Machine builders fit variable speed drives to hoists, centrifuges and conveyors that must stop heavy loads quickly. The braking motor feeds energy back, and the drive trips unless something absorbs it. They need an enclosed braking resistor: a passive unit, mounted on a metal or masonry wall outside the control cabinet, that turns this energy into heat for years without attention. There is no fan supply. People pass close by, so fingers must not reach live parts. If the drive's brake switch sticks on, the unit may fail, but it must not throw out flame or molten metal.

One fitter hangs it, wires it and closes it with a screwdriver. The wall plates are already drilled.

The maker is a small sheet-metal and heating-element shop. It will not buy large press tools, and assembly is by hand.

| Need | Target or limit |
|---|---|
| Resistance at 20 °C | 28 ohm ± 10% |
| Mean power, 50 °C air | 300 W |
| Braking pulse | 12 kJ every 40 s |
| Drive's DC link | up to 1,150 V |
| Insulation test | 2.5 kV AC, 1 minute |
| Protection | IP20: no 12.5 mm ball reaches live parts |
| Envelope, W x H x D | 200 x 400 x 110 mm |
| Mass | 3.5 kg at most |
| Wall fixings | four M4 screws, 142 x 316 mm |
| Power cable | round, 7 to 18 mm, 3 x 1.5 to 3 x 10 mm², from below |
| Cable pull | 60 N |
| Terminals in service | 90 °C at most, for the cable |
| Earth | ring lug for M6; cover to earth 0.1 ohm at most |
| Volume | 3,000 a year |
| Factory cost | 45 euros at most |

# The design

## What the drive sends

The mean load is 12 kJ / 40 s = 300 W. The pulse is much harsher: 1,150² / 28 = 47 kW, at 41 A. The RMS current is only √(300 / 28) = 3.3 A. The wire must therefore store each pulse, while the surface round it sheds the mean.

## Storing a pulse and surviving a stuck switch

1. **Wire packed in sand.** An open coil in a box is cheaper, but nothing contains its arc if the brake switch sticks. Quartz sand surrounds the wire, carries heat away and should quench the arc as in a fuse. Filling one large box fails on mass: 200 x 400 x 110 mm holds 8.8 litres, or about 14 kg of sand. The sand goes only into slim cases.

2. **Two equal elements in parallel, each 56 ohm.** One element of the same section would need 360 mm of case for its surface. With 150 mm below it for terminals, that is 510 mm against the 400 mm allowed. Two short ones stand side by side and are built from identical pieces.

3. **Two windings in series in each element.** Current climbs one ceramic former, crosses a link and descends the other. Both leads leave at the cool lower end.

4. **FeCrAl wire of 0.6 mm, 137 turns on a 13 mm former.** One winding has π x 13.6 x 137 = 5,853 mm of wire, and 1.35e-3 x 5,853 / 0.283 = 28 ohm. An element's two windings weigh about 23.5 g, so its 6 kJ raises them by 6,000 / (23.5 x 0.6) = 430 K. For equal resistance the mass goes with the fourth power of diameter: 0.5 mm wire would rise by about 880 K. Wire of 0.7 mm needs 185 turns, which at 1 mm pitch is longer than the 180 mm case.

## Shedding 300 W without a fan

5. **Ribbed aluminium case, 180 mm long.** A smooth 52 x 22 mm case offers 2 x (52 + 22) x 180 = 0.027 m². Ten ribs, 15 mm high, add 0.054 m², so 150 W spreads at about 1,900 W/m² instead of 5,600. I estimate 240 °C at the case and a mean of 400 °C in the wire, both to be measured.

6. **Cases upright in free air.** The ribs stand 8 mm off the base and 15 mm from the cover, and the channels run vertically. Terminals sit below, in the incoming air.

7. **Stainless brackets.** A leg is 24 x 1.5 mm with 23 mm free: 16 W/mK x 36 mm² x 90 K / 23 mm is about 2 W. Aluminium would pass more than ten times that.

8. **One end slides.** The case grows by 180 x 23e-6 x 220 K = 0.9 mm. Its lower foot is screwed down; its upper foot slides under a bridge formed in the base.

9. **Hat-section base, 1.2 mm galvanised steel.** Its deck stands 17 mm out, leaving 15.8 mm of air behind it. Staggered slots lengthen the heat path towards the terminals.

## Keeping 1,150 V from metal and fingers

10. **Mica tube in each case.** The winding has 1.7 mm of sand and 0.5 mm of mica between it and the aluminium. The link has only 1.3 mm of sand. A ceramic plug below and a mica spacer above centre the windings.

11. **Ceramic terminal block.** It cannot melt or burn after an overload. I aim for 8 mm of clearance and 16 mm of creepage. At the cable end the surface path is about 7.5 mm of funnel plus 9.5 mm down to the deck, or 17 mm.

12. **Square terminal bores, 6 x 6 mm.** The cable sets this size, not the current. A thin guard under the screw protects the strands.

13. **Cover with 10 mm square holes.** These stop the 12.5 mm ball and let air in low and out at the top. One punch makes every vent. The cover hooks behind the deck's upper edge and takes two screws below, so the fitter needn't support it while driving them.

## Cable and earth

14. **Saddle with a 6 mm rise.** Flat on the deck it squeezes a 7 mm cable by 1 mm. On an 18 mm cable it lifts 12 mm, and its 18 mm screws still reach 3.1 mm into the 3.2 mm of deck and nut.

15. **M6 earth screw in a clinch nut.** A bolt and nuts would need a 10 mm spanner; this cross-recessed screw takes a screwdriver from the front. The lug goes between a contact washer on the deck and a plain washer. Washers, deck and nut fill 3.3 + 1.2 + 4.1 = 8.6 mm of the 12 mm screw, which leaves 3.4 mm for the lug. Contact washers bond elements and cover to the base.

## How each piece is made

The cost aim favours general tools for large pieces and dedicated tools only for small, repeated ones.

- **Base and cover:** turret punch and press brake. Webs are at least 2 mm, and the cover's corners are relieved.
- **Cases:** extruded and sawn, 6,000 a year. Box walls and ribs are 1.5 mm; ends and screw ports stay bare for earthing.
- **Brackets:** a compound die, then one bend. One shape serves both ends, so the die makes 12,000 a year.
- **Mica liners:** steel-rule die, folded hot. **Spacers:** laser-cut, for their narrow webs.
- **Formers:** extruded cordierite. **Plugs and block:** dry-pressed steatite with loose fits and no threads.
- **Bands, tails, links and guards:** flat stainless wire from a wire bender.
- **Terminal inserts:** sawn brass bar, drilled, tapped, broached and nickel plated.
- **Saddle:** laser-cut, formed and zinc plated. **Grommet:** moulded silicone. **Warning plate:** laser-cut aluminium, painted yellow.
- **Bought:** screws, washers, clinch nuts, blind rivets, earth hardware and 1.5 mm² nickel-plated copper leads with mica and glass insulation.

## Order of assembly

1. Fit bands to the formers, wind them and weld on the tails. Weld on the leads and thread them through the plug.
2. Cement the formers into the plug; add link, spacer, lead seals and liner.
3. Slide the core into its case and screw on the lower bracket. Fill with sand, close with cement, cure, fit the upper bracket and measure the resistance.
4. Press nine M4 clinch nuts and one M6 into the base and fit the earth screw with its washers.
5. Lower each element into its bridge and screw down its foot.
6. Fit the terminals, leads and saddle.
7. Rivet the cover's corners and warning plate; insert the grommet.
8. Hook on the cover, swing it in, fit two screws and test the unit.

## Check against the brief

| Target | Verdict |
|---|---|
| 28 ohm ± 10% | Met by calculation: 27.95 ohm cold; every element is measured |
| 300 W at 50 °C | To be tested; cases estimated at 240 °C |
| 12 kJ every 40 s | To be tested; 430 K wire rise calculated |
| 1,150 V; 2.5 kV AC test | To be tested, above all at the link |
| Stuck switch | To be tested |
| Years without attention | Not shown: continuous duty swings the wire by 430 K about 790,000 times a year; windings and welds need an endurance test |
| IP20 | Met: vents are 10 mm square |
| Envelope | Met: 172.6 x 345 x 94.5 mm over rivets |
| Mass | Met: 2.7 kg nominal, estimated at up to 2.9 kg |
| Wall fixings | Met: two keyholes, two open slots |
| Cable range | Met: 7 to 18 mm at saddle and grommet; 6 x 6 mm bores |
| 60 N pull | To be tested |
| Terminals 90 °C | To be tested; estimated at 71 °C |
| Earth lug; 0.1 ohm bond | Lug met; resistance to be tested |
| One fitter, screwdriver | Met: all fitting takes a cross-head screwdriver, size 2 for M4 and size 3 for the M6 earth screw; the earth nut's hold in the 1.2 mm deck has to be tested |
| 3,000 a year | Processes chosen for it; capacity to be tested |
| 45 euros | Not costed; pieces and hand assembly must be priced before release; one vent punch, repeated element pieces and no large dies serve it |

Some weak spots stay open. The deck may reach 150 °C, so the wall must not burn. The cover's own heat isn't worked out; it carries a warning plate and has to be measured, since people pass close by. The unit has no thermal switch and relies on the drive's protection, which can't turn off a brake switch that has stuck on. A thermal switch would trip too late: 47 kW heats the wire by 430 K every 12 / 47 = 0.26 s and melts it in about a second. The sand alone must contain that, so the unit must pass the stuck-switch test before release; if it doesn't, the cases or their seals must change. A failed element is replaced whole.

design.py (build123d, millimetres) builds the pieces and their assembly, and ends with product, the parts list, where each made piece names the folder of its shop programs. Its other words: joins: how the copies of a body hold; flexible: thin and springy; order: each copy with the way it comes from, and how far; stands: false if it is held, hung or bolted down; mounted: what a wall, door or bench holds; set: formed after fitting; yearly: how many are made in a year; spec: the ratings, loads, sizes and flows of such a product; turn: leaves its place by turning; tools: tool points with their payload; harnesses: wires and cables with their ends, holds and runs, cut to length.

FILE: design.py
"""Enclosed braking resistor for a variable speed drive: 28 ohm, 300 W, IP20. The wall is the plane y = 0."""
from math import radians, sin, sqrt, tan

from build123d import *


# Ratings
OHMS, WATTS, ELEMENTS = 28, 300, 2
VOLTS = 1150  # DC on a 690 V drive, 750 on a 400 V one; the drive switches it and guards against overheating
ELEMENT_AMPS = sqrt(WATTS / OHMS) / ELEMENTS  # RMS, elements in parallel
SIDES = (-1, 1)
M4, M4_CLEAR = 4, 4.5

# Base: a hat section whose raised deck leaves an air gap to the wall
HEIGHT, BASE_W, BASE_CHAMFER = 345, 160, 5
BASE_T, BASE_R, FLANGE_TOP, DECK_W, DECK_H = 1.2, 1.2, 339, 122, 17
DECK_FLAT = DECK_W - 2 * (BASE_R + BASE_T)
FIX_X, FIX_Z, FIX_PITCH = 71, 13, 316  # wall face: four M4 screws at 142 x 316
KEY_D, KEY_DROP = 9, 8  # keyholes
BREAK_L, BREAK_W, BREAK_COUNT, BREAK_PITCH, BREAK_STEP = 18, 2.5, 5, 21, 5.5  # staggered slots that hold the heat back
BREAK_FIELDS = ((112, 4), (329, 3))  # lowest row and number of rows
NUT_HOLE, NUT_SHANK, NUT_D, NUT_H = 5.4, 0.9, 7.9, 2  # hardened self-clinching nuts M4 behind the deck
PEG_D, PEG_H, PEG_OFF = 4, 0.7, 12  # half-sheared pegs under the terminal block
BRIDGE_L, BRIDGE_W, BRIDGE_H, BRIDGE_Z = 30, 6, 3, 319  # lanced bridges; the hot elements grow 0.9 and their upper feet slide under these
M6, EARTH_HOLE, EARTH_NUT_D, EARTH_NUT_H, EARTH_AT = 6, 8.75, 11.1, 4.1, (45, 90)  # earth: a screw M6 in a clinch nut; a ring lug goes between its washers

# Cover: one folded sheet that is hooked over the deck's upper edge, swung in and screwed down below
WIDTH, DEPTH, COVER_H, COVER_T, COVER_R = 170, 93, 327, 1, 1
BEND = COVER_R + COVER_T
TOP, DECK_TOP = HEIGHT, HEIGHT - COVER_T
BOTTOM = TOP - COVER_H
CREASE_W = 155  # length of the top and bottom bends, between the corner reliefs
DECK_GAP = 0.5  # the cover's edges keep clear of the base, so that only hooks and lips place it
RETURN_W, RETURN_TOP, RETURN_BACK = 7, 303, -BASE_T - DECK_GAP  # the sides turn in over the base's flanges
TOP_BACK = -4
BOTTOM_BACK = -8
TAB_H, TAB_GAP = 20, 0.2  # tabs of top and bottom, riveted inside the sides
TAB_X = WIDTH / 2 - COVER_T - TAB_GAP
VENT, VENT_PITCH, VENT_STAGGER = 10, 13, 5
FRONT_COLUMNS, FRONT_ROWS, FRONT_FIRST = 10, 19, TOP - 14
SIDE_ROWS, SIDE_FIRST, SIDE_Y = 20, TOP - 27, -18
GRID_PITCH, GRID_FIRST = 12, 17 - DEPTH
TOP_ROWS = (4, 5, 6, 6, 6, 6, 6, 6, 6, 6, 5, 4)  # holes in each column; the sixth is open to the rear
BOTTOM_ROWS = 3  # air inlets
EAR_X, EAR_CHAMFER, EAR_VENT_X, EAR_ROWS = 63.5, 4, 73.5, (4, 5)
COMB_Y, RELIEF = -12.5, 2.2  # rear edge of the top between its ears; width of the notches
HOOK_L, HOOK_TIP, HOOK_LEAN = 14, 6, 5  # two hooks turned down behind the deck; they lean back, and taper to centre between the webs
HOOK_IN, HOOK_OUT = (TOP_ROWS.count(max(TOP_ROWS)) - 1) / 2 * GRID_PITCH + VENT / 2, EAR_X - RELIEF
HOOK_Y = BASE_T - DECK_H + COVER_R + COVER_T / 2
LIP_X, LIP_W, LIP_H, LIP_SCREW_Z, LIP_SLOT = 40, 14, 13, 10, 5.5  # two slotted lips screwed to the deck
CABLE_W, CABLE_H = 26, 22  # cable entry, open to the deck
RIVET_IN = 10
CORNER_RIVET = dict(d=4.8, head=9.5, rise=1.3, grip=2 * COVER_T + TAB_GAP)
RIVET_PLAY = 0.1

# Hot-surface warning plate
SIGN_SIDE, SIGN_R, SIGN_Z, SIGN_BELOW = 52, 2.5, 52, 17  # height of its rivet, and from there down to its edge
SIGN_T = 0.5
SIGN_RIVET = dict(d=3.2, head=6.4, rise=1, grip=COVER_T + SIGN_T)

# Element: two wound tubes in series, packed in sand in a ribbed case that stands free in the air. z runs from the case's lower end
ELEMENT_X, ELEMENT_Z, ELEMENT_LIFT = 34, 152, 34  # lift: from the deck to the case's middle
CASE_W, CASE_H, CASE_L, CASE_WALL = 52, 22, 180, 1.5
BORE_W, BORE_H, BORE_R = CASE_W - 2 * CASE_WALL, CASE_H - 2 * CASE_WALL, 2
RIBS, RIB_H, RIB_R = 6, 15, 0.6
PORT_X, PORT_D, PORT_BOSS, PORT_SLIT = 28, 2.8, 7, 1.4  # open screw ports along both narrow sides
BRACKET_W, BRACKET_T, BRACKET_R, BRACKET_CORNER, BRACKET_HOLE = 65, 1.5, 1.5, 3, 3.9
FOOT_W, FOOT_L, FOOT_X, FOOT_SCREW = 24, 22, 6, 15
ROOM_W, ROOM_H, ROOM_R = BORE_W - 2.6, BORE_H - 1.4, 1.5  # inside the liner, which slides in with play and is bedded by the sand
LINER_T, LINER_LAP, LAP_GAP, LINER_L = 0.5, 12, 0.1, CASE_L - 1  # phlogopite; it laps plug and seal
LAP_STEP = LINER_T + LAP_GAP
PLUG_L, PLUG_H, PLUG_PLAY, POCKET, BARRIER_T, BARRIER_H = 12, ROOM_H - 0.2, 0.3, 5, 3, 4
NOSE_H, NOSE_L, CUP_X, CUP_D = 13, 10, 7, 9  # two bores through the nose, in which the leads are potted
SEAL_L = 9
FORMER_D, FORMER_BORE, FORMER_L, FORMER_X, FORMER_Z = 13, 7, 160, 13, PLUG_L - POCKET
STRIP_W, STRIP_T = 4, 0.5  # flat wire of bands, tails and link
WIRE_D, WIRE_PITCH, WIRE_RHO = 0.6, 1, 1.35e-3  # FeCrAl of 1.35 ohm mm2/m
COIL_OHMS, COIL_R, BAND_R = ELEMENTS * OHMS / 2, FORMER_D / 2 + WIRE_D, FORMER_D / 2 + STRIP_T
TURNS = round(COIL_OHMS * WIRE_D**2 / 4 / WIRE_RHO / (FORMER_D + WIRE_D))
WINDING_Z, WINDING_L = PLUG_L + BARRIER_H + STRIP_W, TURNS * WIRE_PITCH + WIRE_D
LOWER_BAND, UPPER_BAND = WINDING_Z - STRIP_W, WINDING_Z + WINDING_L
TAIL_Z, TAIL_LAP, LEAD_D = -1, 6, 3  # a lead is lap-welded to its tail, and the start of its insulation is potted with the joint
TAIL_X, TAIL_L = FORMER_X - BAND_R - STRIP_T / 2, WINDING_Z - TAIL_Z
LEAD_X = TAIL_X + (STRIP_T + LEAD_D) / 2
LINK_Y, LINK_L = BAND_R + STRIP_T / 2, 2 * FORMER_X + STRIP_W
SPACER_T, SPACER_PLAY, SPACER_HOLE, SPACER_Z = 1, 0.15, 7, UPPER_BAND + STRIP_W

# Terminal block: two pillar terminals for 1.5 to 10 mm2 after IEC 60999; z is the screws' axis, y the wires', the cable comes from -y
BLOCK_Z, BLOCK_W, BLOCK_L, BLOCK_H, BLOCK_R = 93, 44, 40, 33, 2
POLE_X, BLOCK_FLOOR, BLOCK_PLAY, BLOCK_SEAT, WELL_D, SEAT_W = 14, 10, 0.3, 12.5, 8.6, 9.6
FUNNEL_D, THROAT_D = 10, 5.5
INSERT_W, INSERT_H, INSERT_L, INSERT_BORE, INSERT_MOUTH, INSERT_AXIS, CLAMP_Y = 9, 13, 24, 6, 7.5, 4.5, 5.5  # a square bore
GUARD_W, GUARD_T, GUARD_R, GUARD_GAP, GUARD_CLIP, GUARD_L = 5.5, 0.3, 0.3, 0.1, 3, 12
GUARD_OFF = GUARD_GAP + GUARD_T / 2
FERRULE_D, NEAR_LEAD, FAR_LEAD = 2.2, 62, 82  # a ferrule, and the free lengths of the leads, with slack for a new one
CROSS_Z, CROSS_GAP = 126, 18  # the two far leads pass one behind the other
FERRULE_LIFT = BLOCK_FLOOR + INSERT_AXIS - (INSERT_BORE - FERRULE_D) / 2
SCREW_TIPS = {-CLAMP_Y: BLOCK_FLOOR + INSERT_AXIS + INSERT_BORE / 2 - GUARD_GAP - GUARD_T,  # open for the cable
              CLAMP_Y: FERRULE_LIFT + FERRULE_D / 2}  # down on the leads

# Cable saddle and grommet, for a cable of 7 to 18 mm (3 x 1.5 to 3 x 10 mm2)
SADDLE_Z, SADDLE_L, SADDLE_W, SADDLE_T, SADDLE_R = 30, 52, 14, 2, 3
SADDLE_CROWN, SADDLE_RISE, SADDLE_ANGLE, SADDLE_X = 12, 6, 60, 19
SADDLE_FOOT = SADDLE_CROWN / 2 + SADDLE_RISE / tan(radians(SADDLE_ANGLE))
GROMMET_T, GROMMET_RIM, GROMMET_GROOVE = 4, 3, COVER_T - 0.2
GROMMET_ARCH, MEMBRANE_ARCH = 7, 19  # the thin skin between the two arches folds back round a thicker cable

# Bought washers and screws; serrated contact washers lock their screws and bond elements and cover to the earthed base
LOCK_T, WASHER_T, WAVE_T = 0.9, 0.8, 0.5  # contact and wave washers are drawn pressed flat and plain
EARTH_LOCK_T, EARTH_WASHER_T, EARTH_SCREW = 1.2, 1.6, 12  # the screw still fills its nut with a lug 3.4 thick
SHORT_SCREW, TERMINAL_SCREW, LONG_SCREW = 8, 12, 18  # the long ones fill their nuts with the saddle on its thickest cable
PORT_SCREW_D, PORT_SCREW_L = 3.5, 16  # they cut into the bare ports and so earth the case

# Hole patterns: (x, z) on the front and the deck, (y, z) on the sides, (x, y) on top and bottom
FRONT_VENTS = [((i - (FRONT_COLUMNS - 1) / 2) * VENT_PITCH, FRONT_FIRST - (i + 1) % 2 * VENT_STAGGER - j * VENT_PITCH)
               for i in range(FRONT_COLUMNS) for j in range(FRONT_ROWS)]
SIDE_VENTS = [(SIDE_Y - i * VENT_PITCH, SIDE_FIRST - i * VENT_STAGGER - j * VENT_PITCH) for i in range(2) for j in range(SIDE_ROWS)]
GRID_X = [(i - (len(TOP_ROWS) - 1) / 2) * GRID_PITCH for i in range(len(TOP_ROWS))]
TOP_VENTS = [(x, GRID_FIRST + j * GRID_PITCH) for x, rows in zip(GRID_X, TOP_ROWS) for j in range(rows)]
TOP_VENTS += [(s * EAR_VENT_X, GRID_FIRST + j * GRID_PITCH) for s in SIDES for j in EAR_ROWS]
BOTTOM_VENTS = [(x, GRID_FIRST + j * GRID_PITCH) for x in GRID_X for j in range(BOTTOM_ROWS)]
RIVETS = [(SIDE_Y, BOTTOM + RIVET_IN), (SIDE_Y, TOP - RIVET_IN)]
BREAKS = [((i - (BREAK_COUNT - 1 - j % 2) / 2) * BREAK_PITCH, z + j * BREAK_STEP)
          for z, rows in BREAK_FIELDS for j in range(rows) for i in range(BREAK_COUNT - j % 2)]
FOOT_SCREWS = [(s * ELEMENT_X + k * FOOT_X, ELEMENT_Z - FOOT_SCREW) for s in SIDES for k in SIDES]
LIP_SCREWS = [(s * LIP_X, LIP_SCREW_Z) for s in SIDES]
SADDLE_SCREWS = [(s * SADDLE_X, SADDLE_Z) for s in SIDES]
NUTS = FOOT_SCREWS + LIP_SCREWS + SADDLE_SCREWS + [(0, BLOCK_Z)]
PEGS = [(s * POLE_X, BLOCK_Z + s * PEG_OFF) for s in SIDES]
DECK = Plane.XZ.offset(DECK_H)
STANDING = (Align.CENTER, Align.CENTER, Align.MIN)


def mirrored(half):
    """A line that is symmetric about x = 0, from its right half."""
    return [(-x, y) for x, y in reversed(half)] + list(half)


def folded(middle, thickness, radius):
    """Section of a folded sheet, from the corners of its middle line and its inside radius."""
    with BuildSketch(mode=Mode.PRIVATE) as section:
        for side in (Side.LEFT, Side.RIGHT):
            with BuildLine():
                FilletPolyline(*middle, radius=radius + thickness / 2)
                offset(amount=thickness / 2, side=side)
            make_face()
    return section.sketch


def make_base():
    web, wall = (DECK_W - BASE_T) / 2, -BASE_T / 2
    with BuildPart() as base:
        with BuildSketch():
            add(folded(mirrored([(web, -DECK_H - wall), (web, wall), (BASE_W / 2, wall)]), BASE_T, BASE_R))
        extrude(amount=HEIGHT)
        with BuildSketch(Plane.XZ):  # outline with open slots below and keyholes above
            edge, deck = BASE_W / 2, DECK_FLAT / 2
            Polygon(*mirrored([(edge - BASE_CHAMFER, 0), (edge, BASE_CHAMFER), (edge, FLANGE_TOP - BASE_CHAMFER), (edge - BASE_CHAMFER, FLANGE_TOP),
                               (deck, FLANGE_TOP), (deck, DECK_TOP)]), align=None)
            with Locations(*[(s * FIX_X, 0) for s in SIDES]):
                SlotCenterToCenter(2 * FIX_Z, M4_CLEAR, rotation=90, mode=Mode.SUBTRACT)
                with Locations((0, FIX_Z + FIX_PITCH - KEY_DROP / 2)):
                    SlotCenterToCenter(KEY_DROP, M4_CLEAR, rotation=90, mode=Mode.SUBTRACT)
                with Locations((0, FIX_Z + FIX_PITCH - KEY_DROP)):
                    Circle(KEY_D / 2, mode=Mode.SUBTRACT)
        extrude(amount=DECK_H, mode=Mode.INTERSECT)
        with BuildSketch(DECK):
            with Locations(*NUTS):
                Circle(NUT_HOLE / 2)
            with Locations(EARTH_AT):
                Circle(EARTH_HOLE / 2)
            with Locations(*BREAKS):
                SlotOverall(BREAK_L, BREAK_W)
        extrude(amount=-DECK_H, mode=Mode.SUBTRACT)
        for back, mode in ((0, Mode.ADD), (BASE_T, Mode.SUBTRACT)):  # pegs and bridges, then the hollows behind them
            with BuildSketch(DECK.offset(-back)):
                with Locations(*PEGS):
                    Circle(PEG_D / 2)
            extrude(amount=PEG_H, mode=mode)
            with BuildSketch(Plane.XY.offset(BRIDGE_Z)):
                with Locations(*[(s * ELEMENT_X, back - DECK_H) for s in SIDES]):
                    Trapezoid(BRIDGE_L, BRIDGE_H, 45, rotation=180, align=(Align.CENTER, Align.MIN))
            extrude(amount=BRIDGE_W / 2, both=True, mode=mode)
    return base.part


def make_cover():
    half = COVER_T / 2
    side, front, back, tab, lip = WIDTH / 2 - half, half - DEPTH, RETURN_BACK - half, TAB_X - half, -DECK_H - half
    with BuildPart() as cover:
        with BuildSketch(Plane.XY.offset(BOTTOM + BEND)):  # front, sides and their returns
            add(folded(mirrored([(side, front), (side, back), (WIDTH / 2 - RETURN_W, back)]), COVER_T, COVER_R))
        extrude(amount=COVER_H - 2 * BEND)
        with Locations((0, TOP_BACK, RETURN_TOP)):
            Box(WIDTH, DEPTH, HEIGHT, align=(Align.CENTER, Align.MIN, Align.MIN), mode=Mode.SUBTRACT)
        for z, inward, rear in ((TOP, -1, TOP_BACK), (BOTTOM, 1, BOTTOM_BACK)):  # top and bottom with their tabs
            middle = z + inward * half
            with BuildSketch(Plane.YZ):
                add(folded([(front, z + inward * TAB_H), (front, middle), (rear, middle)], COVER_T, COVER_R))
            extrude(amount=CREASE_W / 2, both=True)
            with BuildSketch(Plane.XZ.offset(-rear)):
                add(folded(mirrored([(tab, middle), (tab, z + inward * TAB_H)]), COVER_T, COVER_R))
            extrude(amount=DEPTH + rear - BEND)
        with BuildSketch(Plane.XY.offset(TOP)):  # the top's vents and ears, and room for the hooks
            Polygon(*mirrored([(HOOK_IN, COMB_Y), (HOOK_IN, -DECK_H), (EAR_X, -DECK_H),
                               (EAR_X, TOP_BACK - EAR_CHAMFER), (EAR_X + EAR_CHAMFER, TOP_BACK)]), align=None)
            with Locations(*TOP_VENTS):
                Rectangle(VENT, VENT)
        extrude(amount=-COVER_T, mode=Mode.SUBTRACT)
        with BuildSketch(Plane.XY.offset(BOTTOM)):  # the bottom's inlets, and room for the deck, the cable and the lips
            with Locations(*BOTTOM_VENTS):
                Rectangle(VENT, VENT)
            with Locations((0, -DECK_H - DECK_GAP)):
                Rectangle(2 * EAR_X, DECK_H, align=(Align.CENTER, Align.MIN))
            with Locations((0, -DECK_H)):
                Rectangle(CABLE_W, CABLE_H, align=(Align.CENTER, Align.MAX))
                with GridLocations(2 * LIP_X, 0, 2, 1):
                    Rectangle(LIP_W + 2 * RELIEF, BEND + COVER_T, align=(Align.CENTER, Align.MAX))
        extrude(amount=COVER_T, mode=Mode.SUBTRACT)
        for s in SIDES:  # the lips
            with BuildSketch(Plane.YZ.offset(s * LIP_X)):
                add(folded([(lip - 2 * BEND, BOTTOM + half), (lip, BOTTOM + half), (lip, BOTTOM - LIP_H)], COVER_T, COVER_R))
            extrude(amount=LIP_W / 2, both=True)
        with BuildSketch(Plane.XZ):  # through the front and the lips
            with Locations(*FRONT_VENTS):
                Rectangle(VENT, VENT)
            with Locations((0, SIGN_Z)):
                Circle((SIGN_RIVET["d"] + RIVET_PLAY) / 2)
            with Locations(*LIP_SCREWS):
                SlotOverall(LIP_SLOT, M4_CLEAR, rotation=90)
        extrude(amount=DEPTH, mode=Mode.SUBTRACT)
        with BuildSketch(Plane.YZ):  # through both sides and the tabs; the right side repeats the left
            with Locations(*SIDE_VENTS):
                Rectangle(VENT, VENT)
            with Locations(*RIVETS):
                Circle((CORNER_RIVET["d"] + RIVET_PLAY) / 2)
        extrude(amount=WIDTH / 2, both=True, mode=Mode.SUBTRACT)
        tip = TOP - half - HOOK_L
        for s in SIDES:  # the hooks
            with BuildSketch(Plane.YZ.offset(s * (HOOK_IN + HOOK_OUT) / 2)):
                add(folded([(-DECK_H, TOP - half), (HOOK_Y, TOP - half), (HOOK_Y + HOOK_L * tan(radians(HOOK_LEAN)), tip)], COVER_T, COVER_R))
            extrude(amount=(HOOK_OUT - HOOK_IN) / 2, both=True)
            with BuildSketch(DECK):
                Polygon((s * HOOK_OUT, TOP - BEND), (s * (HOOK_IN + HOOK_TIP), tip - 0.1), (s * HOOK_OUT, tip - 0.1), align=None)
            extrude(amount=DECK_H, dir=(0, 1, 0), mode=Mode.SUBTRACT)
    return cover.part


def make_warning_plate():
    with BuildPart() as plate:
        with BuildSketch() as outline:
            Polygon((-SIGN_SIDE / 2, -SIGN_BELOW), (SIGN_SIDE / 2, -SIGN_BELOW), (0, SIGN_SIDE * sin(radians(60)) - SIGN_BELOW), align=None)
            fillet(outline.vertices(), SIGN_R)
            Circle((SIGN_RIVET["d"] + RIVET_PLAY) / 2, mode=Mode.SUBTRACT)
        extrude(amount=SIGN_T)
    return plate.part


def make_element_case():
    ribs = [(i / (RIBS - 1) - 0.5) * (CASE_W - CASE_WALL) for i in range(RIBS)]
    with BuildPart() as case:
        with BuildSketch() as profile:
            Rectangle(CASE_W, CASE_H)
            with Locations(*[(x, s * CASE_H / 2) for x in ribs for s in SIDES if s < 0 or abs(x) > FOOT_W / 2]):  # none on the brackets' legs
                Rectangle(CASE_WALL, 2 * RIB_H)
            fillet(profile.vertices(), RIB_R)
            SlotCenterToCenter(2 * PORT_X, PORT_BOSS)
            RectangleRounded(BORE_W, BORE_H, BORE_R, mode=Mode.SUBTRACT)
            with PolarLocations(PORT_X, 2):
                Circle(PORT_D / 2, mode=Mode.SUBTRACT)
                Rectangle(PORT_BOSS, PORT_SLIT, align=(Align.MIN, Align.CENTER), mode=Mode.SUBTRACT)
        extrude(amount=CASE_L)
    return case.part


def make_element_bracket():
    """Closes an end of the case and holds it off the deck. The lower one's foot is screwed down, the upper one's slides."""
    half, foot = BRACKET_T / 2, ELEMENT_LIFT - BRACKET_T / 2
    with BuildPart() as bracket:
        with BuildSketch(Plane.YZ):
            add(folded([(0, -half), (foot, -half), (foot, -FOOT_L)], BRACKET_T, BRACKET_R))
        extrude(amount=FOOT_W / 2, both=True)
        fillet(bracket.edges().filter_by(Axis.Y).group_by(Axis.Z)[0], BRACKET_CORNER)
        with BuildSketch():
            RectangleRounded(BRACKET_W, CASE_H, BRACKET_CORNER)
        extrude(amount=-BRACKET_T)
        fillet([e for e in bracket.edges().filter_by(Axis.Z) if e.is_interior], BRACKET_R)
        with BuildSketch():  # for the plug's nose and the screws into the ports
            SlotCenterToCenter(2 * CUP_X, NOSE_H + 2 * PLUG_PLAY)
            with GridLocations(2 * PORT_X, 0, 2, 1):
                Circle(BRACKET_HOLE / 2)
        extrude(amount=-BRACKET_T, mode=Mode.SUBTRACT)
        with BuildSketch(Plane.XZ):
            with Locations(*[(s * FOOT_X, -FOOT_SCREW) for s in SIDES]):
                Circle(M4_CLEAR / 2)
        extrude(amount=-ELEMENT_LIFT, mode=Mode.SUBTRACT)
    return bracket.part


def make_mica_liner():
    """Folded to a tube whose edges lap, so that no gap leads straight from the wire to the case."""
    x, y, lap = (ROOM_W + LINER_T) / 2, (ROOM_H + LINER_T) / 2, LINER_LAP / 2
    with BuildPart() as liner:
        with BuildSketch():
            add(folded([(x + LAP_STEP, -lap), (x + LAP_STEP, y), (-x, y), (-x, -y), (x, -y), (x, lap)], LINER_T, ROOM_R))
        extrude(amount=LINER_L)
    return liner.part


def make_tube(outside, bore, length):
    with BuildPart() as tube:
        with BuildSketch():
            Circle(outside / 2)
            Circle(bore / 2, mode=Mode.SUBTRACT)
        extrude(amount=length)
    return tube.part


def make_former():
    return make_tube(FORMER_D, FORMER_BORE, FORMER_L)


def make_resistor_winding():
    return make_tube(2 * COIL_R, FORMER_D, WINDING_L)  # one spaced layer of bare wire as a plain sleeve


def make_winding_band():
    """Drawn tight round the former and spot-welded shut. The wire is welded to it under tension, so that it can't spring open."""
    return make_tube(2 * BAND_R, FORMER_D, STRIP_W)


def make_strip(length):
    with BuildPart() as strip:
        with BuildSketch():
            Rectangle(STRIP_T, STRIP_W)
        extrude(amount=length)
    return strip.part


def make_winding_tail():
    """A cold strip from a lower band to its lead."""
    return make_strip(TAIL_L)


def make_winding_link():
    """Joins the two upper bands, which puts the windings in series."""
    return make_strip(LINK_L)


def make_core_spacer():
    """Centres the formers' upper ends in the liner; the sand runs through its middle and past its round ends."""
    with BuildPart() as spacer:
        with BuildSketch():
            SlotOverall(ROOM_W - 2 * SPACER_PLAY, ROOM_H - 2 * SPACER_PLAY)
            Circle(SPACER_HOLE / 2, mode=Mode.SUBTRACT)
            with GridLocations(2 * FORMER_X, 0, 2, 1):
                Circle(FORMER_D / 2 + SPACER_PLAY, mode=Mode.SUBTRACT)
        extrude(amount=SPACER_T)
    return spacer.part


def make_lead_plug():
    """Cemented in the liner, not to the case, which grows three times as much; it stands on the lower bracket."""
    with BuildPart() as plug:
        with BuildSketch():
            RectangleRounded(ROOM_W - 2 * PLUG_PLAY, PLUG_H, ROOM_R)
        extrude(amount=PLUG_L)
        with BuildSketch():  # the nose lengthens the creepage from the leads' welds to the bracket
            SlotCenterToCenter(2 * CUP_X, NOSE_H)
        extrude(amount=-NOSE_L)
        with BuildSketch(Plane.XY.offset(PLUG_L)):  # the barrier lengthens that between the tails
            Rectangle(BARRIER_T, PLUG_H)
        extrude(amount=BARRIER_H)
        with Locations((0, 0, PLUG_L)):
            with GridLocations(2 * FORMER_X, 0, 2, 1):  # pockets for the formers
                Hole(FORMER_D / 2 + PLUG_PLAY, POCKET)
            with GridLocations(2 * CUP_X, 0, 2, 1):
                Hole(CUP_D / 2)
    return plug.part


def make_lead_seal():
    """Cement in a bore of the plug, round a tail, its weld and the start of its lead."""
    with BuildPart() as seal:
        with Locations((CUP_X, 0, -NOSE_L)):
            Cylinder(CUP_D / 2, NOSE_L + FORMER_Z, align=STANDING)
        with BuildSketch(Plane.XY.offset(TAIL_Z + TAIL_LAP)):  # room for the lead, which lies against the tail
            with Locations((LEAD_X, 0)):
                Circle(LEAD_D / 2)
                Rectangle(LEAD_D / 2, LEAD_D, align=(Align.MAX, Align.CENTER))
        extrude(amount=-NOSE_L - FORMER_Z, mode=Mode.SUBTRACT)
        add(Pos(TAIL_X, 0, TAIL_Z) * make_winding_tail(), mode=Mode.SUBTRACT)
    return seal.part


def make_sand_filling():
    with BuildPart() as sand:
        with BuildSketch(Plane.XY.offset(PLUG_L)):
            RectangleRounded(ROOM_W, ROOM_H, ROOM_R)
        extrude(amount=LINER_L - SEAL_L - PLUG_L)
        with BuildSketch(Plane.XY.offset(SPACER_Z)):  # the gaps round the spacer, and behind tails and link, are drawn empty
            Rectangle(BORE_W, BORE_H)
            Circle(SPACER_HOLE / 2, mode=Mode.SUBTRACT)
        extrude(amount=SPACER_T, mode=Mode.SUBTRACT)
        for s in SIDES:
            with Locations((s * FORMER_X, 0, FORMER_Z)):  # it fills the former's bore too
                Cylinder(FORMER_BORE / 2, FORMER_L, align=STANDING)
            with Locations((s * (TAIL_X + STRIP_T), 0, TAIL_Z)):
                Box(3 * STRIP_T, STRIP_W, TAIL_L, align=STANDING, mode=Mode.SUBTRACT)
            for z, piece in ((FORMER_Z, make_former), (WINDING_Z, make_resistor_winding), (LOWER_BAND, make_winding_band), (UPPER_BAND, make_winding_band)):
                add(Pos(s * FORMER_X, 0, z) * piece(), mode=Mode.SUBTRACT)
        with Locations((0, LINK_Y - STRIP_T, UPPER_BAND)):
            Box(LINK_L, 3 * STRIP_T, STRIP_W, align=STANDING, mode=Mode.SUBTRACT)
        with Locations((0, 0, PLUG_L)):
            Box(BARRIER_T, ROOM_H, BARRIER_H, align=STANDING, mode=Mode.SUBTRACT)
    return sand.part


def make_end_seal():
    with BuildPart() as seal:
        with BuildSketch():
            RectangleRounded(ROOM_W, ROOM_H, ROOM_R)
        extrude(amount=SEAL_L)
    return seal.part


def make_terminal_block():
    stop = INSERT_L / 2 + GUARD_GAP + GUARD_T + GUARD_GAP
    with BuildPart() as block:
        with BuildSketch(Plane.XZ):
            RectangleRounded(BLOCK_W, BLOCK_H, BLOCK_R, align=(Align.CENTER, Align.MIN))
            with GridLocations(2 * POLE_X, 0, 2, 1):  # grooves for the deck's pegs
                RectangleRounded(PEG_D + 2 * BLOCK_PLAY, 2 * (PEG_H + BLOCK_PLAY), BLOCK_PLAY, mode=Mode.SUBTRACT)
            with Locations((0, BLOCK_SEAT)):  # the fixing screw sits in a trough between the poles
                RectangleRounded(SEAT_W, BLOCK_H, BLOCK_PLAY, align=(Align.CENTER, Align.MIN), mode=Mode.SUBTRACT)
        extrude(amount=BLOCK_L / 2, both=True)
        with BuildSketch(Plane.XZ.offset(stop)):  # the inserts slide in from the elements' side
            with Locations(*[(s * POLE_X, BLOCK_FLOOR) for s in SIDES]):
                RectangleRounded(INSERT_W + 2 * BLOCK_PLAY, INSERT_H + 2 * BLOCK_PLAY, BLOCK_PLAY, align=(Align.CENTER, Align.MIN))
        extrude(amount=-BLOCK_L, mode=Mode.SUBTRACT)
        with Locations(*[Location((s * POLE_X, -stop, BLOCK_FLOOR + INSERT_AXIS), (90, 0, 0)) for s in SIDES]):  # funnels guide the cable's cores
            Cone(THROAT_D / 2, FUNNEL_D / 2, BLOCK_L / 2 - stop, align=STANDING, mode=Mode.SUBTRACT)
        with Locations((0, 0, BLOCK_H)):
            Hole(M4_CLEAR / 2)
            with GridLocations(2 * POLE_X, 2 * CLAMP_Y, 2, 2):
                Hole(WELL_D / 2, BLOCK_H - BLOCK_FLOOR - INSERT_H)
    return block.part


def make_terminal_insert():
    with BuildPart() as insert:
        with BuildSketch(Plane.XZ):
            Rectangle(INSERT_W, INSERT_H, align=(Align.CENTER, Align.MIN))
            with Locations((0, INSERT_AXIS)):
                Rectangle(INSERT_BORE, INSERT_BORE, mode=Mode.SUBTRACT)
        extrude(amount=INSERT_L / 2, both=True)
        with Locations(*[Location((0, s * INSERT_L / 2, INSERT_AXIS), (-s * 90, 0, 0)) for s in SIDES]):
            CounterSinkHole(INSERT_BORE / 4, INSERT_MOUTH / 2, INSERT_L / 2, 90)
        with Locations(*[(0, s * CLAMP_Y, INSERT_H) for s in SIDES]):
            Hole(M4 / 2, INSERT_H - INSERT_AXIS)
    return insert.part


def make_wire_guard():
    """Clipped over an insert's mouth. The screw presses its tongue, which fills the bore's width, down on the strands."""
    mouth, roof, top = -INSERT_L / 2 - GUARD_OFF, INSERT_AXIS + INSERT_BORE / 2 - GUARD_OFF, INSERT_H + GUARD_OFF
    with BuildPart() as guard:
        with BuildSketch(Plane.YZ):
            add(folded([(mouth + GUARD_CLIP, top), (mouth, top), (mouth, roof), (mouth + GUARD_L, roof)], GUARD_T, GUARD_R))
        extrude(amount=GUARD_W / 2, both=True)
    return guard.part


def make_cable_saddle():
    low, high = SADDLE_T / 2, SADDLE_RISE + SADDLE_T / 2
    with BuildPart() as saddle:
        with BuildSketch(Plane.XZ):
            add(folded(mirrored([(SADDLE_CROWN / 2, high), (SADDLE_FOOT, low), (SADDLE_L / 2, low)]), SADDLE_T, SADDLE_R))
        extrude(amount=SADDLE_W / 2, both=True)
        with BuildSketch():
            SlotOverall(SADDLE_L, SADDLE_W)
            with GridLocations(2 * SADDLE_X, 0, 2, 1):
                Circle(M4_CLEAR / 2, mode=Mode.SUBTRACT)
        extrude(amount=SADDLE_RISE + SADDLE_T, mode=Mode.INTERSECT)
    return saddle.part


def make_cable_grommet():
    """Slides into the cover's cable entry, pinches its edge, and is shut in by the deck at y = 0."""
    with BuildPart() as grommet:
        with BuildSketch() as outline:
            Rectangle(CABLE_W + 2 * GROMMET_RIM, CABLE_H + GROMMET_RIM, align=(Align.CENTER, Align.MAX))
            fillet(outline.vertices().group_by(Axis.Y)[0], GROMMET_RIM)
            SlotOverall(2 * GROMMET_ARCH, GROMMET_ARCH, rotation=90, mode=Mode.SUBTRACT)
        extrude(amount=GROMMET_T / 2, both=True)
        with BuildSketch():  # the groove
            Rectangle(2 * CABLE_W, 2 * CABLE_H, align=(Align.CENTER, Align.MAX))
            Rectangle(CABLE_W, CABLE_H, align=(Align.CENTER, Align.MAX), mode=Mode.SUBTRACT)
        extrude(amount=GROMMET_GROOVE / 2, both=True, mode=Mode.SUBTRACT)
        with BuildSketch(Plane.XY.offset(GROMMET_GROOVE / 2), Plane.XY.offset(-GROMMET_GROOVE / 2 - GROMMET_T)):  # leaves the membrane
            SlotOverall(2 * MEMBRANE_ARCH, MEMBRANE_ARCH, rotation=90)
        extrude(amount=GROMMET_T, mode=Mode.SUBTRACT)
    return grommet.part


def make_blind_rivet(d, head, rise, grip):
    """As set: a domed head on z = 0, the bulb behind the grip, the mandrel's stub in the bore."""
    bore, bulb, rim = 0.3 * d, 0.7 * d, rise / 3
    with BuildPart() as rivet:
        with BuildSketch(Plane.XZ):
            with BuildLine():
                Polyline((bore, rise), (bore, 0), (0, 0), (0, -grip - bulb), (d / 2, -grip - bulb), (bulb, -grip - d / 3), (bulb, -grip),
                         (d / 2, -grip), (d / 2, 0), (head / 2, 0), (head / 2, rim))
                TangentArc((bore, rise), (head / 2, rim), tangent=(1, 0))
            make_face()
        revolve(axis=Axis.Z)
    return rivet.part


def make_screw(length, d=M4, head=8, rise=3.1):
    """Pan head with a cross recess: ISO 7045 M4 or M6, or an ISO 7049 tapping screw."""
    with BuildPart() as screw:
        Cylinder(head / 2, rise, align=STANDING)
        fillet(screw.edges().sort_by(Axis.Z)[-1], 1.7)
        with BuildSketch(Plane.XY.offset(rise)):
            Rectangle(1.1 * d, 1)
            Rectangle(1, 1.1 * d)
        extrude(amount=-1.8, mode=Mode.SUBTRACT)
        Cylinder(d / 2, length, align=(Align.CENTER, Align.CENTER, Align.MAX))
    return screw.part


def make_clinch_nut(thread=M4, hole=NUT_HOLE, d=NUT_D, height=NUT_H):
    with BuildPart() as nut:
        Cylinder(d / 2, height, align=STANDING)
        Cylinder(hole / 2, NUT_SHANK, align=(Align.CENTER, Align.CENTER, Align.MAX))
        Hole(thread / 2)
    return nut.part


def on_deck(x, z, lift=0):
    """A place in front of the deck, with its z axis pointing away from the wall."""
    return Location((x, -DECK_H - lift, z), (90, 0, 0))


def in_elements(z=0, x=0):
    """A place in each element; with x, one to each side of its middle."""
    return [Pos(s * ELEMENT_X + dx, -DECK_H - ELEMENT_LIFT, ELEMENT_Z + z) for s in SIDES for dx in sorted({-x, x})]


if __name__ == "__main__":
    case, bracket, liner, former = make_element_case(), make_element_bracket(), make_mica_liner(), make_former()
    winding, band, tail, link = make_resistor_winding(), make_winding_band(), make_winding_tail(), make_winding_link()
    spacer, plug, lead_seal, filling, seal = make_core_spacer(), make_lead_plug(), make_lead_seal(), make_sand_filling(), make_end_seal()
    insert, guard, rivet, clinch = make_terminal_insert(), make_wire_guard(), make_blind_rivet(**CORNER_RIVET), make_clinch_nut()
    screw, clamp_screw, long_screw = make_screw(SHORT_SCREW), make_screw(TERMINAL_SCREW), make_screw(LONG_SCREW)
    port_screw, lock = make_screw(PORT_SCREW_L, PORT_SCREW_D, 6.6, 2.9), make_tube(10.2, 4.1, LOCK_T)
    assembly = Compound(children=[
        Location() * make_base(),  # Base-1
        *[on_deck(*at, -BASE_T) * Rot(X=180) * clinch for at in NUTS],  # Clinch nut
        Location() * make_cover(),  # Cover-1
        *[Location((s * WIDTH / 2, y, z), (0, s * 90, 0)) * rivet for s in SIDES for y, z in RIVETS],  # Corner rivet
        Location((0, -DEPTH, SIGN_Z), (90, 0, 0)) * make_warning_plate(),  # Warning plate-1
        Location((0, -DEPTH - SIGN_T, SIGN_Z), (90, 0, 0)) * make_blind_rivet(**SIGN_RIVET),  # Plate rivet-1
        Pos(0, -DECK_H, BOTTOM + COVER_T / 2) * make_cable_grommet(),  # Cable grommet-1
        *[place * case for place in in_elements()],  # Element case
        *[place * bracket for z in (0, CASE_L + BRACKET_T) for place in in_elements(z)],  # Element bracket
        *[place * Rot(X=180) * port_screw for place in in_elements(-BRACKET_T, PORT_X)],  # Bracket screw
        *[place * port_screw for place in in_elements(CASE_L + BRACKET_T, PORT_X)],  # Bracket screw
        *[place * liner for place in in_elements()],  # Mica liner
        *[place * former for place in in_elements(FORMER_Z, FORMER_X)],  # Former
        *[place * winding for place in in_elements(WINDING_Z, FORMER_X)],  # Resistor winding
        *[place * band for z in (LOWER_BAND, UPPER_BAND) for place in in_elements(z, FORMER_X)],  # Winding band
        *[place * tail for place in in_elements(TAIL_Z, TAIL_X)],  # Winding tail
        *[place * Pos(0, LINK_Y) * Rot(90, 90, 0) * Pos(Z=-LINK_L / 2) * link for place in in_elements(UPPER_BAND + STRIP_W / 2)],  # Winding link
        *[place * spacer for place in in_elements(SPACER_Z)],  # Core spacer
        *[place * plug for place in in_elements()],  # Lead plug
        *[place * Rot(Z=turn) * lead_seal for place in in_elements() for turn in (180, 0)],  # Lead seal
        *[place * filling for place in in_elements()],  # Sand filling
        *[place * seal for place in in_elements(LINER_L - SEAL_L)],  # End seal
        *[on_deck(*at, BRACKET_T) * lock for at in FOOT_SCREWS],  # Toothed washer
        *[on_deck(*at, SADDLE_T) * lock for at in SADDLE_SCREWS],  # Toothed washer
        *[on_deck(*at, COVER_T) * lock for at in LIP_SCREWS],  # Toothed washer
        *[on_deck(*at, BRACKET_T + LOCK_T) * screw for at in FOOT_SCREWS],  # Element screw
        on_deck(0, BLOCK_Z) * make_terminal_block(),  # Terminal block-1
        *[on_deck(s * POLE_X, BLOCK_Z, BLOCK_FLOOR) * insert for s in SIDES],  # Terminal insert
        *[on_deck(s * POLE_X, BLOCK_Z, BLOCK_FLOOR) * guard for s in SIDES],  # Wire guard
        *[on_deck(s * POLE_X, BLOCK_Z + y, tip + TERMINAL_SCREW) * clamp_screw for s in SIDES for y, tip in SCREW_TIPS.items()],  # Terminal screw
        on_deck(0, BLOCK_Z, BLOCK_SEAT) * make_tube(9, 4.3, WASHER_T),  # Washer-1
        on_deck(0, BLOCK_Z, BLOCK_SEAT + WASHER_T) * make_tube(9, 4.3, WAVE_T),  # Wave washer-1
        on_deck(0, BLOCK_Z, BLOCK_SEAT + WASHER_T + WAVE_T) * long_screw,  # Block screw-1
        on_deck(*EARTH_AT, -BASE_T) * Rot(X=180) * make_clinch_nut(M6, EARTH_HOLE, EARTH_NUT_D, EARTH_NUT_H),  # Earth nut-1
        on_deck(*EARTH_AT) * make_tube(14.2, 6.1, EARTH_LOCK_T),  # Earth contact washer-1
        on_deck(*EARTH_AT, EARTH_LOCK_T) * make_tube(12, 6.4, EARTH_WASHER_T),  # Earth washer-1
        on_deck(*EARTH_AT, EARTH_LOCK_T + EARTH_WASHER_T) * make_tube(12, 6.4, WAVE_T),  # Earth spring washer-1
        on_deck(*EARTH_AT, EARTH_LOCK_T + EARTH_WASHER_T + WAVE_T) * make_screw(EARTH_SCREW, M6, 12, 4.6),  # Earth screw-1
        on_deck(0, SADDLE_Z) * make_cable_saddle(),  # Cable saddle-1
        *[on_deck(*at, SADDLE_T + LOCK_T) * long_screw for at in SADDLE_SCREWS],  # Saddle screw
        *[on_deck(*at, COVER_T + LOCK_T) * screw for at in LIP_SCREWS],  # Cover screw
    ])

UP, DOWN, FRONT, BACK = [0, 0, 1], [0, 0, -1], [0, -1, 0], [0, 1, 0]
STAINLESS = {"material": "stainless steel 304", "finish": "stainless steel"}


def put(names, way, travel=25):
    return {"put": names, "from": way, "travel": travel}


def poured(name):
    return {"put": [name], "in_place": "poured"}


def copies(name, *numbers):
    return [f"{name}-{n}" for n in numbers]


def element_steps(n):
    """The element is built aside, hung in its bridge from above and screwed down at its lower foot."""
    pair = (2 * n - 1, 2 * n)
    tubes = [{"group": f"tube {k}", "steps": [{"put": [f"Former-{k}"]}, {"put": copies("Winding band", k, k + 4), "in_place": "wound"},
                                              {"put": [f"Resistor winding-{k}"], "in_place": "wound"}, put([f"Winding tail-{k}"], DOWN)]} for k in pair]
    core = [{"put": [f"Lead plug-{n}"]}, *[put(["@" + tube["group"]], UP, 40) for tube in tubes], put([f"Winding link-{n}"], BACK),
            put([f"Core spacer-{n}"], UP), *[poured(name) for name in copies("Lead seal", *pair)], put([f"Mica liner-{n}"], UP, CASE_L)]
    element = [{"put": [f"Element case-{n}"]}, put([f"@core {n}"], DOWN, CASE_L + NOSE_L),
               put([f"Element bracket-{n}"], DOWN), put(copies("Bracket screw", *pair), DOWN), poured(f"Sand filling-{n}"), poured(f"End seal-{n}"),
               put([f"Element bracket-{n + 2}"], UP), put(copies("Bracket screw", *[k + 4 for k in pair]), UP)]
    return [*tubes, {"group": f"core {n}", "steps": core}, {"group": f"element {n}", "steps": element},
            {"put": [f"@element {n}"], "path": [[0, 0, FOOT_SCREW], [0, -DEPTH, 0]]}]


def element_joins(n):
    """Every weld is a spot or micro-TIG weld, and every "glue" is refractory cement."""
    joins = [[f"{name}-{n}", f"Mica liner-{n}", "glue"] for name in ("Lead plug", "End seal")]
    for k in (2 * n - 1, 2 * n):
        joins += [[f"Former-{k}", f"Lead plug-{n}", "glue"], [f"Lead seal-{k}", f"Lead plug-{n}", "glue"]]
        for band, strip in zip(copies("Winding band", k, k + 4), (f"Winding tail-{k}", f"Winding link-{n}")):
            joins += [[band, f"Former-{k}", "crimp"], [f"Resistor winding-{k}", band, "weld"], [strip, band, "weld"]]
    return joins


def leads(net, pole):
    """One terminal's two leads of nickel-plated copper, good for 450 C, one to each element; they share a twin ferrule."""
    side, ends, holds, runs = SIDES[pole], {}, {}, []
    y, weld, grip = -DECK_H - ELEMENT_LIFT, ELEMENT_Z + TAIL_Z + TAIL_LAP / 2, ELEMENT_Z - NOSE_L + LEAD_D / 2
    for s, k in zip(SIDES, (pole + 1, pole + 3)):
        x = s * ELEMENT_X + side * LEAD_X
        ends[f"R{k}"] = {"on": f"Winding tail-{k}", "after": f"Winding tail-{k}", "by": "weld", "at": [x, y, weld], "out": DOWN}
        holds[f"P{k}"] = {"by": f"Lead seal-{k}", "at": [x, y, grip], "along": DOWN}
        way = [NEAR_LEAD] if s == side else [FAR_LEAD, [0, y + pole * CROSS_GAP, CROSS_Z]]
        runs.append([f"R{k}", weld - grip - 1, f"P{k}", *way, "X"])
    mouth = [side * POLE_X, -DECK_H - FERRULE_LIFT, BLOCK_Z + INSERT_L / 2]
    return {"name": f"{net} leads", "after": "Block screw-1",  # they are threaded through the plug with their tails, and ferruled here
            "ends": {**ends, "X": {"on": f"Terminal insert-{pole + 1}", "by": "ferrule", "at": mouth, "out": UP}}, "holds": holds, "runs": runs,
            "wires": [[net, "X.1", f"{end}.1", "1.5 mm2 mica glass 1800 V white", round(ELEMENT_AMPS, 2)] for end in ends]}


CLINCHED = [*copies("Clinch nut", *range(1, len(NUTS) + 1)), "Earth nut-1"]

product = {
    "name": "Enclosed braking resistor 28 ohm 300 W IP20",
    "yearly": 3000,
    "pieces": {
        "Base": {"folder": "base", "material": "galvanised steel DX51D", "finish": "zinc steel"},
        "Cover": {"folder": "cover", "material": "galvanised steel DX51D", "finish": "zinc steel"},
        "Warning plate": {"folder": "warning_plate", "material": "aluminium 5052-H32", "finish": "#e0d400 paint"},
        "Element case": {"folder": "element_case", "material": "aluminium 6063-T6", "finish": "black anodised aluminium"},
        "Element bracket": {"folder": "element_bracket", **STAINLESS},  # stainless passes little heat to the deck
        "Mica liner": {"folder": "mica_liner", "material": "mica sheet", "finish": "#b9ab8c mica"},
        "Former": {"folder": "former", "material": "ceramic C410", "finish": "#d8c8a8 ceramic"},
        "Resistor winding": {"folder": "resistor_winding", "material": "kanthal FeCrAl", "finish": "steel", "flexible": True},  # thin wire
        "Winding band": {"folder": "winding_band", **STAINLESS, "flexible": True},  # thin strap
        "Winding tail": {"folder": "winding_tail", **STAINLESS},
        "Winding link": {"folder": "winding_link", **STAINLESS},
        "Core spacer": {"folder": "core_spacer", "material": "mica sheet", "finish": "#b9ab8c mica"},
        "Lead plug": {"folder": "lead_plug", "material": "ceramic steatite", "finish": "#e8e4d8 ceramic"},
        "Lead seal": {"folder": "lead_seal", "material": "cement", "finish": "#8c8c88 cement"},
        "Sand filling": {"folder": "sand_filling", "material": "quartz sand", "finish": "#d9c9a0 sand"},
        "End seal": {"folder": "end_seal", "material": "cement", "finish": "#8c8c88 cement"},
        "Terminal block": {"folder": "terminal_block", "material": "ceramic steatite", "finish": "#e8e4d8 ceramic"},
        "Terminal insert": {"folder": "terminal_insert", "material": "brass C360", "finish": "nickel"},
        "Wire guard": {"folder": "wire_guard", **STAINLESS, "flexible": True},  # thin leaf
        "Cable saddle": {"folder": "cable_saddle", "material": "structural steel S355", "finish": "zinc steel"},
        "Cable grommet": {"folder": "cable_grommet", "material": "silicone", "finish": "black rubber"},
        "Corner rivet": {"bought": "blind rivet ISO 15979 4.8x6", "material": "steel", "finish": "zinc steel", "set": True},
        "Plate rivet": {"bought": "blind rivet ISO 15979 3.2x6", "material": "steel", "finish": "zinc steel", "set": True},
        **{name: {"bought": f"ISO7045 M4x{SHORT_SCREW}"} for name in ("Element screw", "Cover screw")},
        **{name: {"bought": f"ISO7045 M4x{LONG_SCREW}"} for name in ("Block screw", "Saddle screw")},
        "Terminal screw": {"bought": f"ISO7045 M4x{TERMINAL_SCREW}"},
        "Bracket screw": {"bought": f"TAPPING {PORT_SCREW_D}x{PORT_SCREW_L}", **STAINLESS},
        "Toothed washer": {"bought": "serrated contact lock washer NF E 25-511 M4", **STAINLESS},
        "Washer": {"bought": "ISO7089 M4"},
        "Wave washer": {"bought": "DIN137 M4"},
        "Clinch nut": {"bought": "CLINCH M4"},
        "Earth screw": {"bought": f"ISO7045 M6x{EARTH_SCREW}"},
        "Earth contact washer": {"bought": "serrated contact lock washer NF E 25-511 M6", **STAINLESS},
        "Earth washer": {"bought": "ISO7089 M6"},
        "Earth spring washer": {"bought": "DIN137 M6"},
        "Earth nut": {"bought": "CLINCH M6"},
    },
    "joins": [*[[name, "Base-1", "press"] for name in CLINCHED], *element_joins(1), *element_joins(2)],
    "order": [
        {"put": ["Base-1"]}, put(CLINCHED, BACK),
        *[put([name], FRONT) for name in ("Earth contact washer-1", "Earth washer-1", "Earth spring washer-1", "Earth screw-1")],
        *element_steps(1), *element_steps(2),
        put(copies("Toothed washer", 1, 2, 3, 4), FRONT, DEPTH), put(copies("Element screw", 1, 2, 3, 4), FRONT, DEPTH),
        *[{"group": f"pole {n}", "steps": [{"put": [f"Terminal insert-{n}"]}, put([f"Wire guard-{n}"], DOWN)]} for n in (1, 2)],
        {"group": "terminals", "steps": [{"put": ["Terminal block-1"]}, put(["@pole 1"], UP, 40), put(["@pole 2"], UP, 40),
                                         put(copies("Terminal screw", 1, 2, 3, 4), FRONT)]},  # left slack until their wires are in
        put(["@terminals"], FRONT, DEPTH), put(["Washer-1"], FRONT), put(["Wave washer-1"], FRONT), put(["Block screw-1"], FRONT, 40),
        put(["Cable saddle-1"], FRONT), put(copies("Toothed washer", 5, 6), FRONT), put(copies("Saddle screw", 1, 2), FRONT),
        {"group": "cover", "steps": [{"put": ["Cover-1"]}, put(copies("Corner rivet", 1, 2), [-1, 0, 0]), put(copies("Corner rivet", 3, 4), [1, 0, 0]),
                                     put(["Warning plate-1"], FRONT), put(["Plate rivet-1"], FRONT), put(["Cable grommet-1"], BACK, 40)]},
        {"put": ["@cover"], "turn": {"at": [0, BASE_T - DECK_H, DECK_TOP], "axis": [-1, 0, 0], "angle": HOOK_LEAN},
         "path": [[0, 0, HOOK_L + 1], [0, -DEPTH, 0]]},  # unless it is lifted, its hooks butt on the elements and it stays wide open
        put(copies("Toothed washer", 7, 8), FRONT, DEPTH), put(copies("Cover screw", 1, 2), FRONT, DEPTH),
    ],
    "harnesses": [leads("PA", 0), leads("PB", 1)],
    "spec": {"size": [175, 100, HEIGHT], "grams": 2700,
             "volts": VOLTS, "hz": 0, "ohms": OHMS, "watts": WATTS, "watts_lost": WATTS,
             "amps": round(ELEMENTS * ELEMENT_AMPS, 1),  # RMS of pulses that reach 41 A
             "cooling": "AN", "ip": 20, "ambient": 50, "celsius": [-25, 70],  # it works up to 50 C and is stored over the range
             "hot": {**dict.fromkeys(copies("Element case", 1, 2), 240),
                     **dict.fromkeys(copies("Resistor winding", 1, 2, 3, 4), 400)},  # the mean at full load; a stop swings it by 430 K
             "mates": [["Earth screw-1", "stud M6"], ["Base-1", f"holes {2 * FIX_X} x {FIX_PITCH}"]],  # two keyholes and two open slots
             "loads": [{"on": "Cable saddle-1", "newtons": 60, "way": DOWN}],  # a pull on the cable
             "swap": {"pull": UP, "grip": "Base-1",  # with cover and cable off, it is lifted and tilted off its slackened wall screws
                      "release": "screws", "live": False, "tools": True}},
    "stands": False,
    "mounted": ["Base-1"],
}
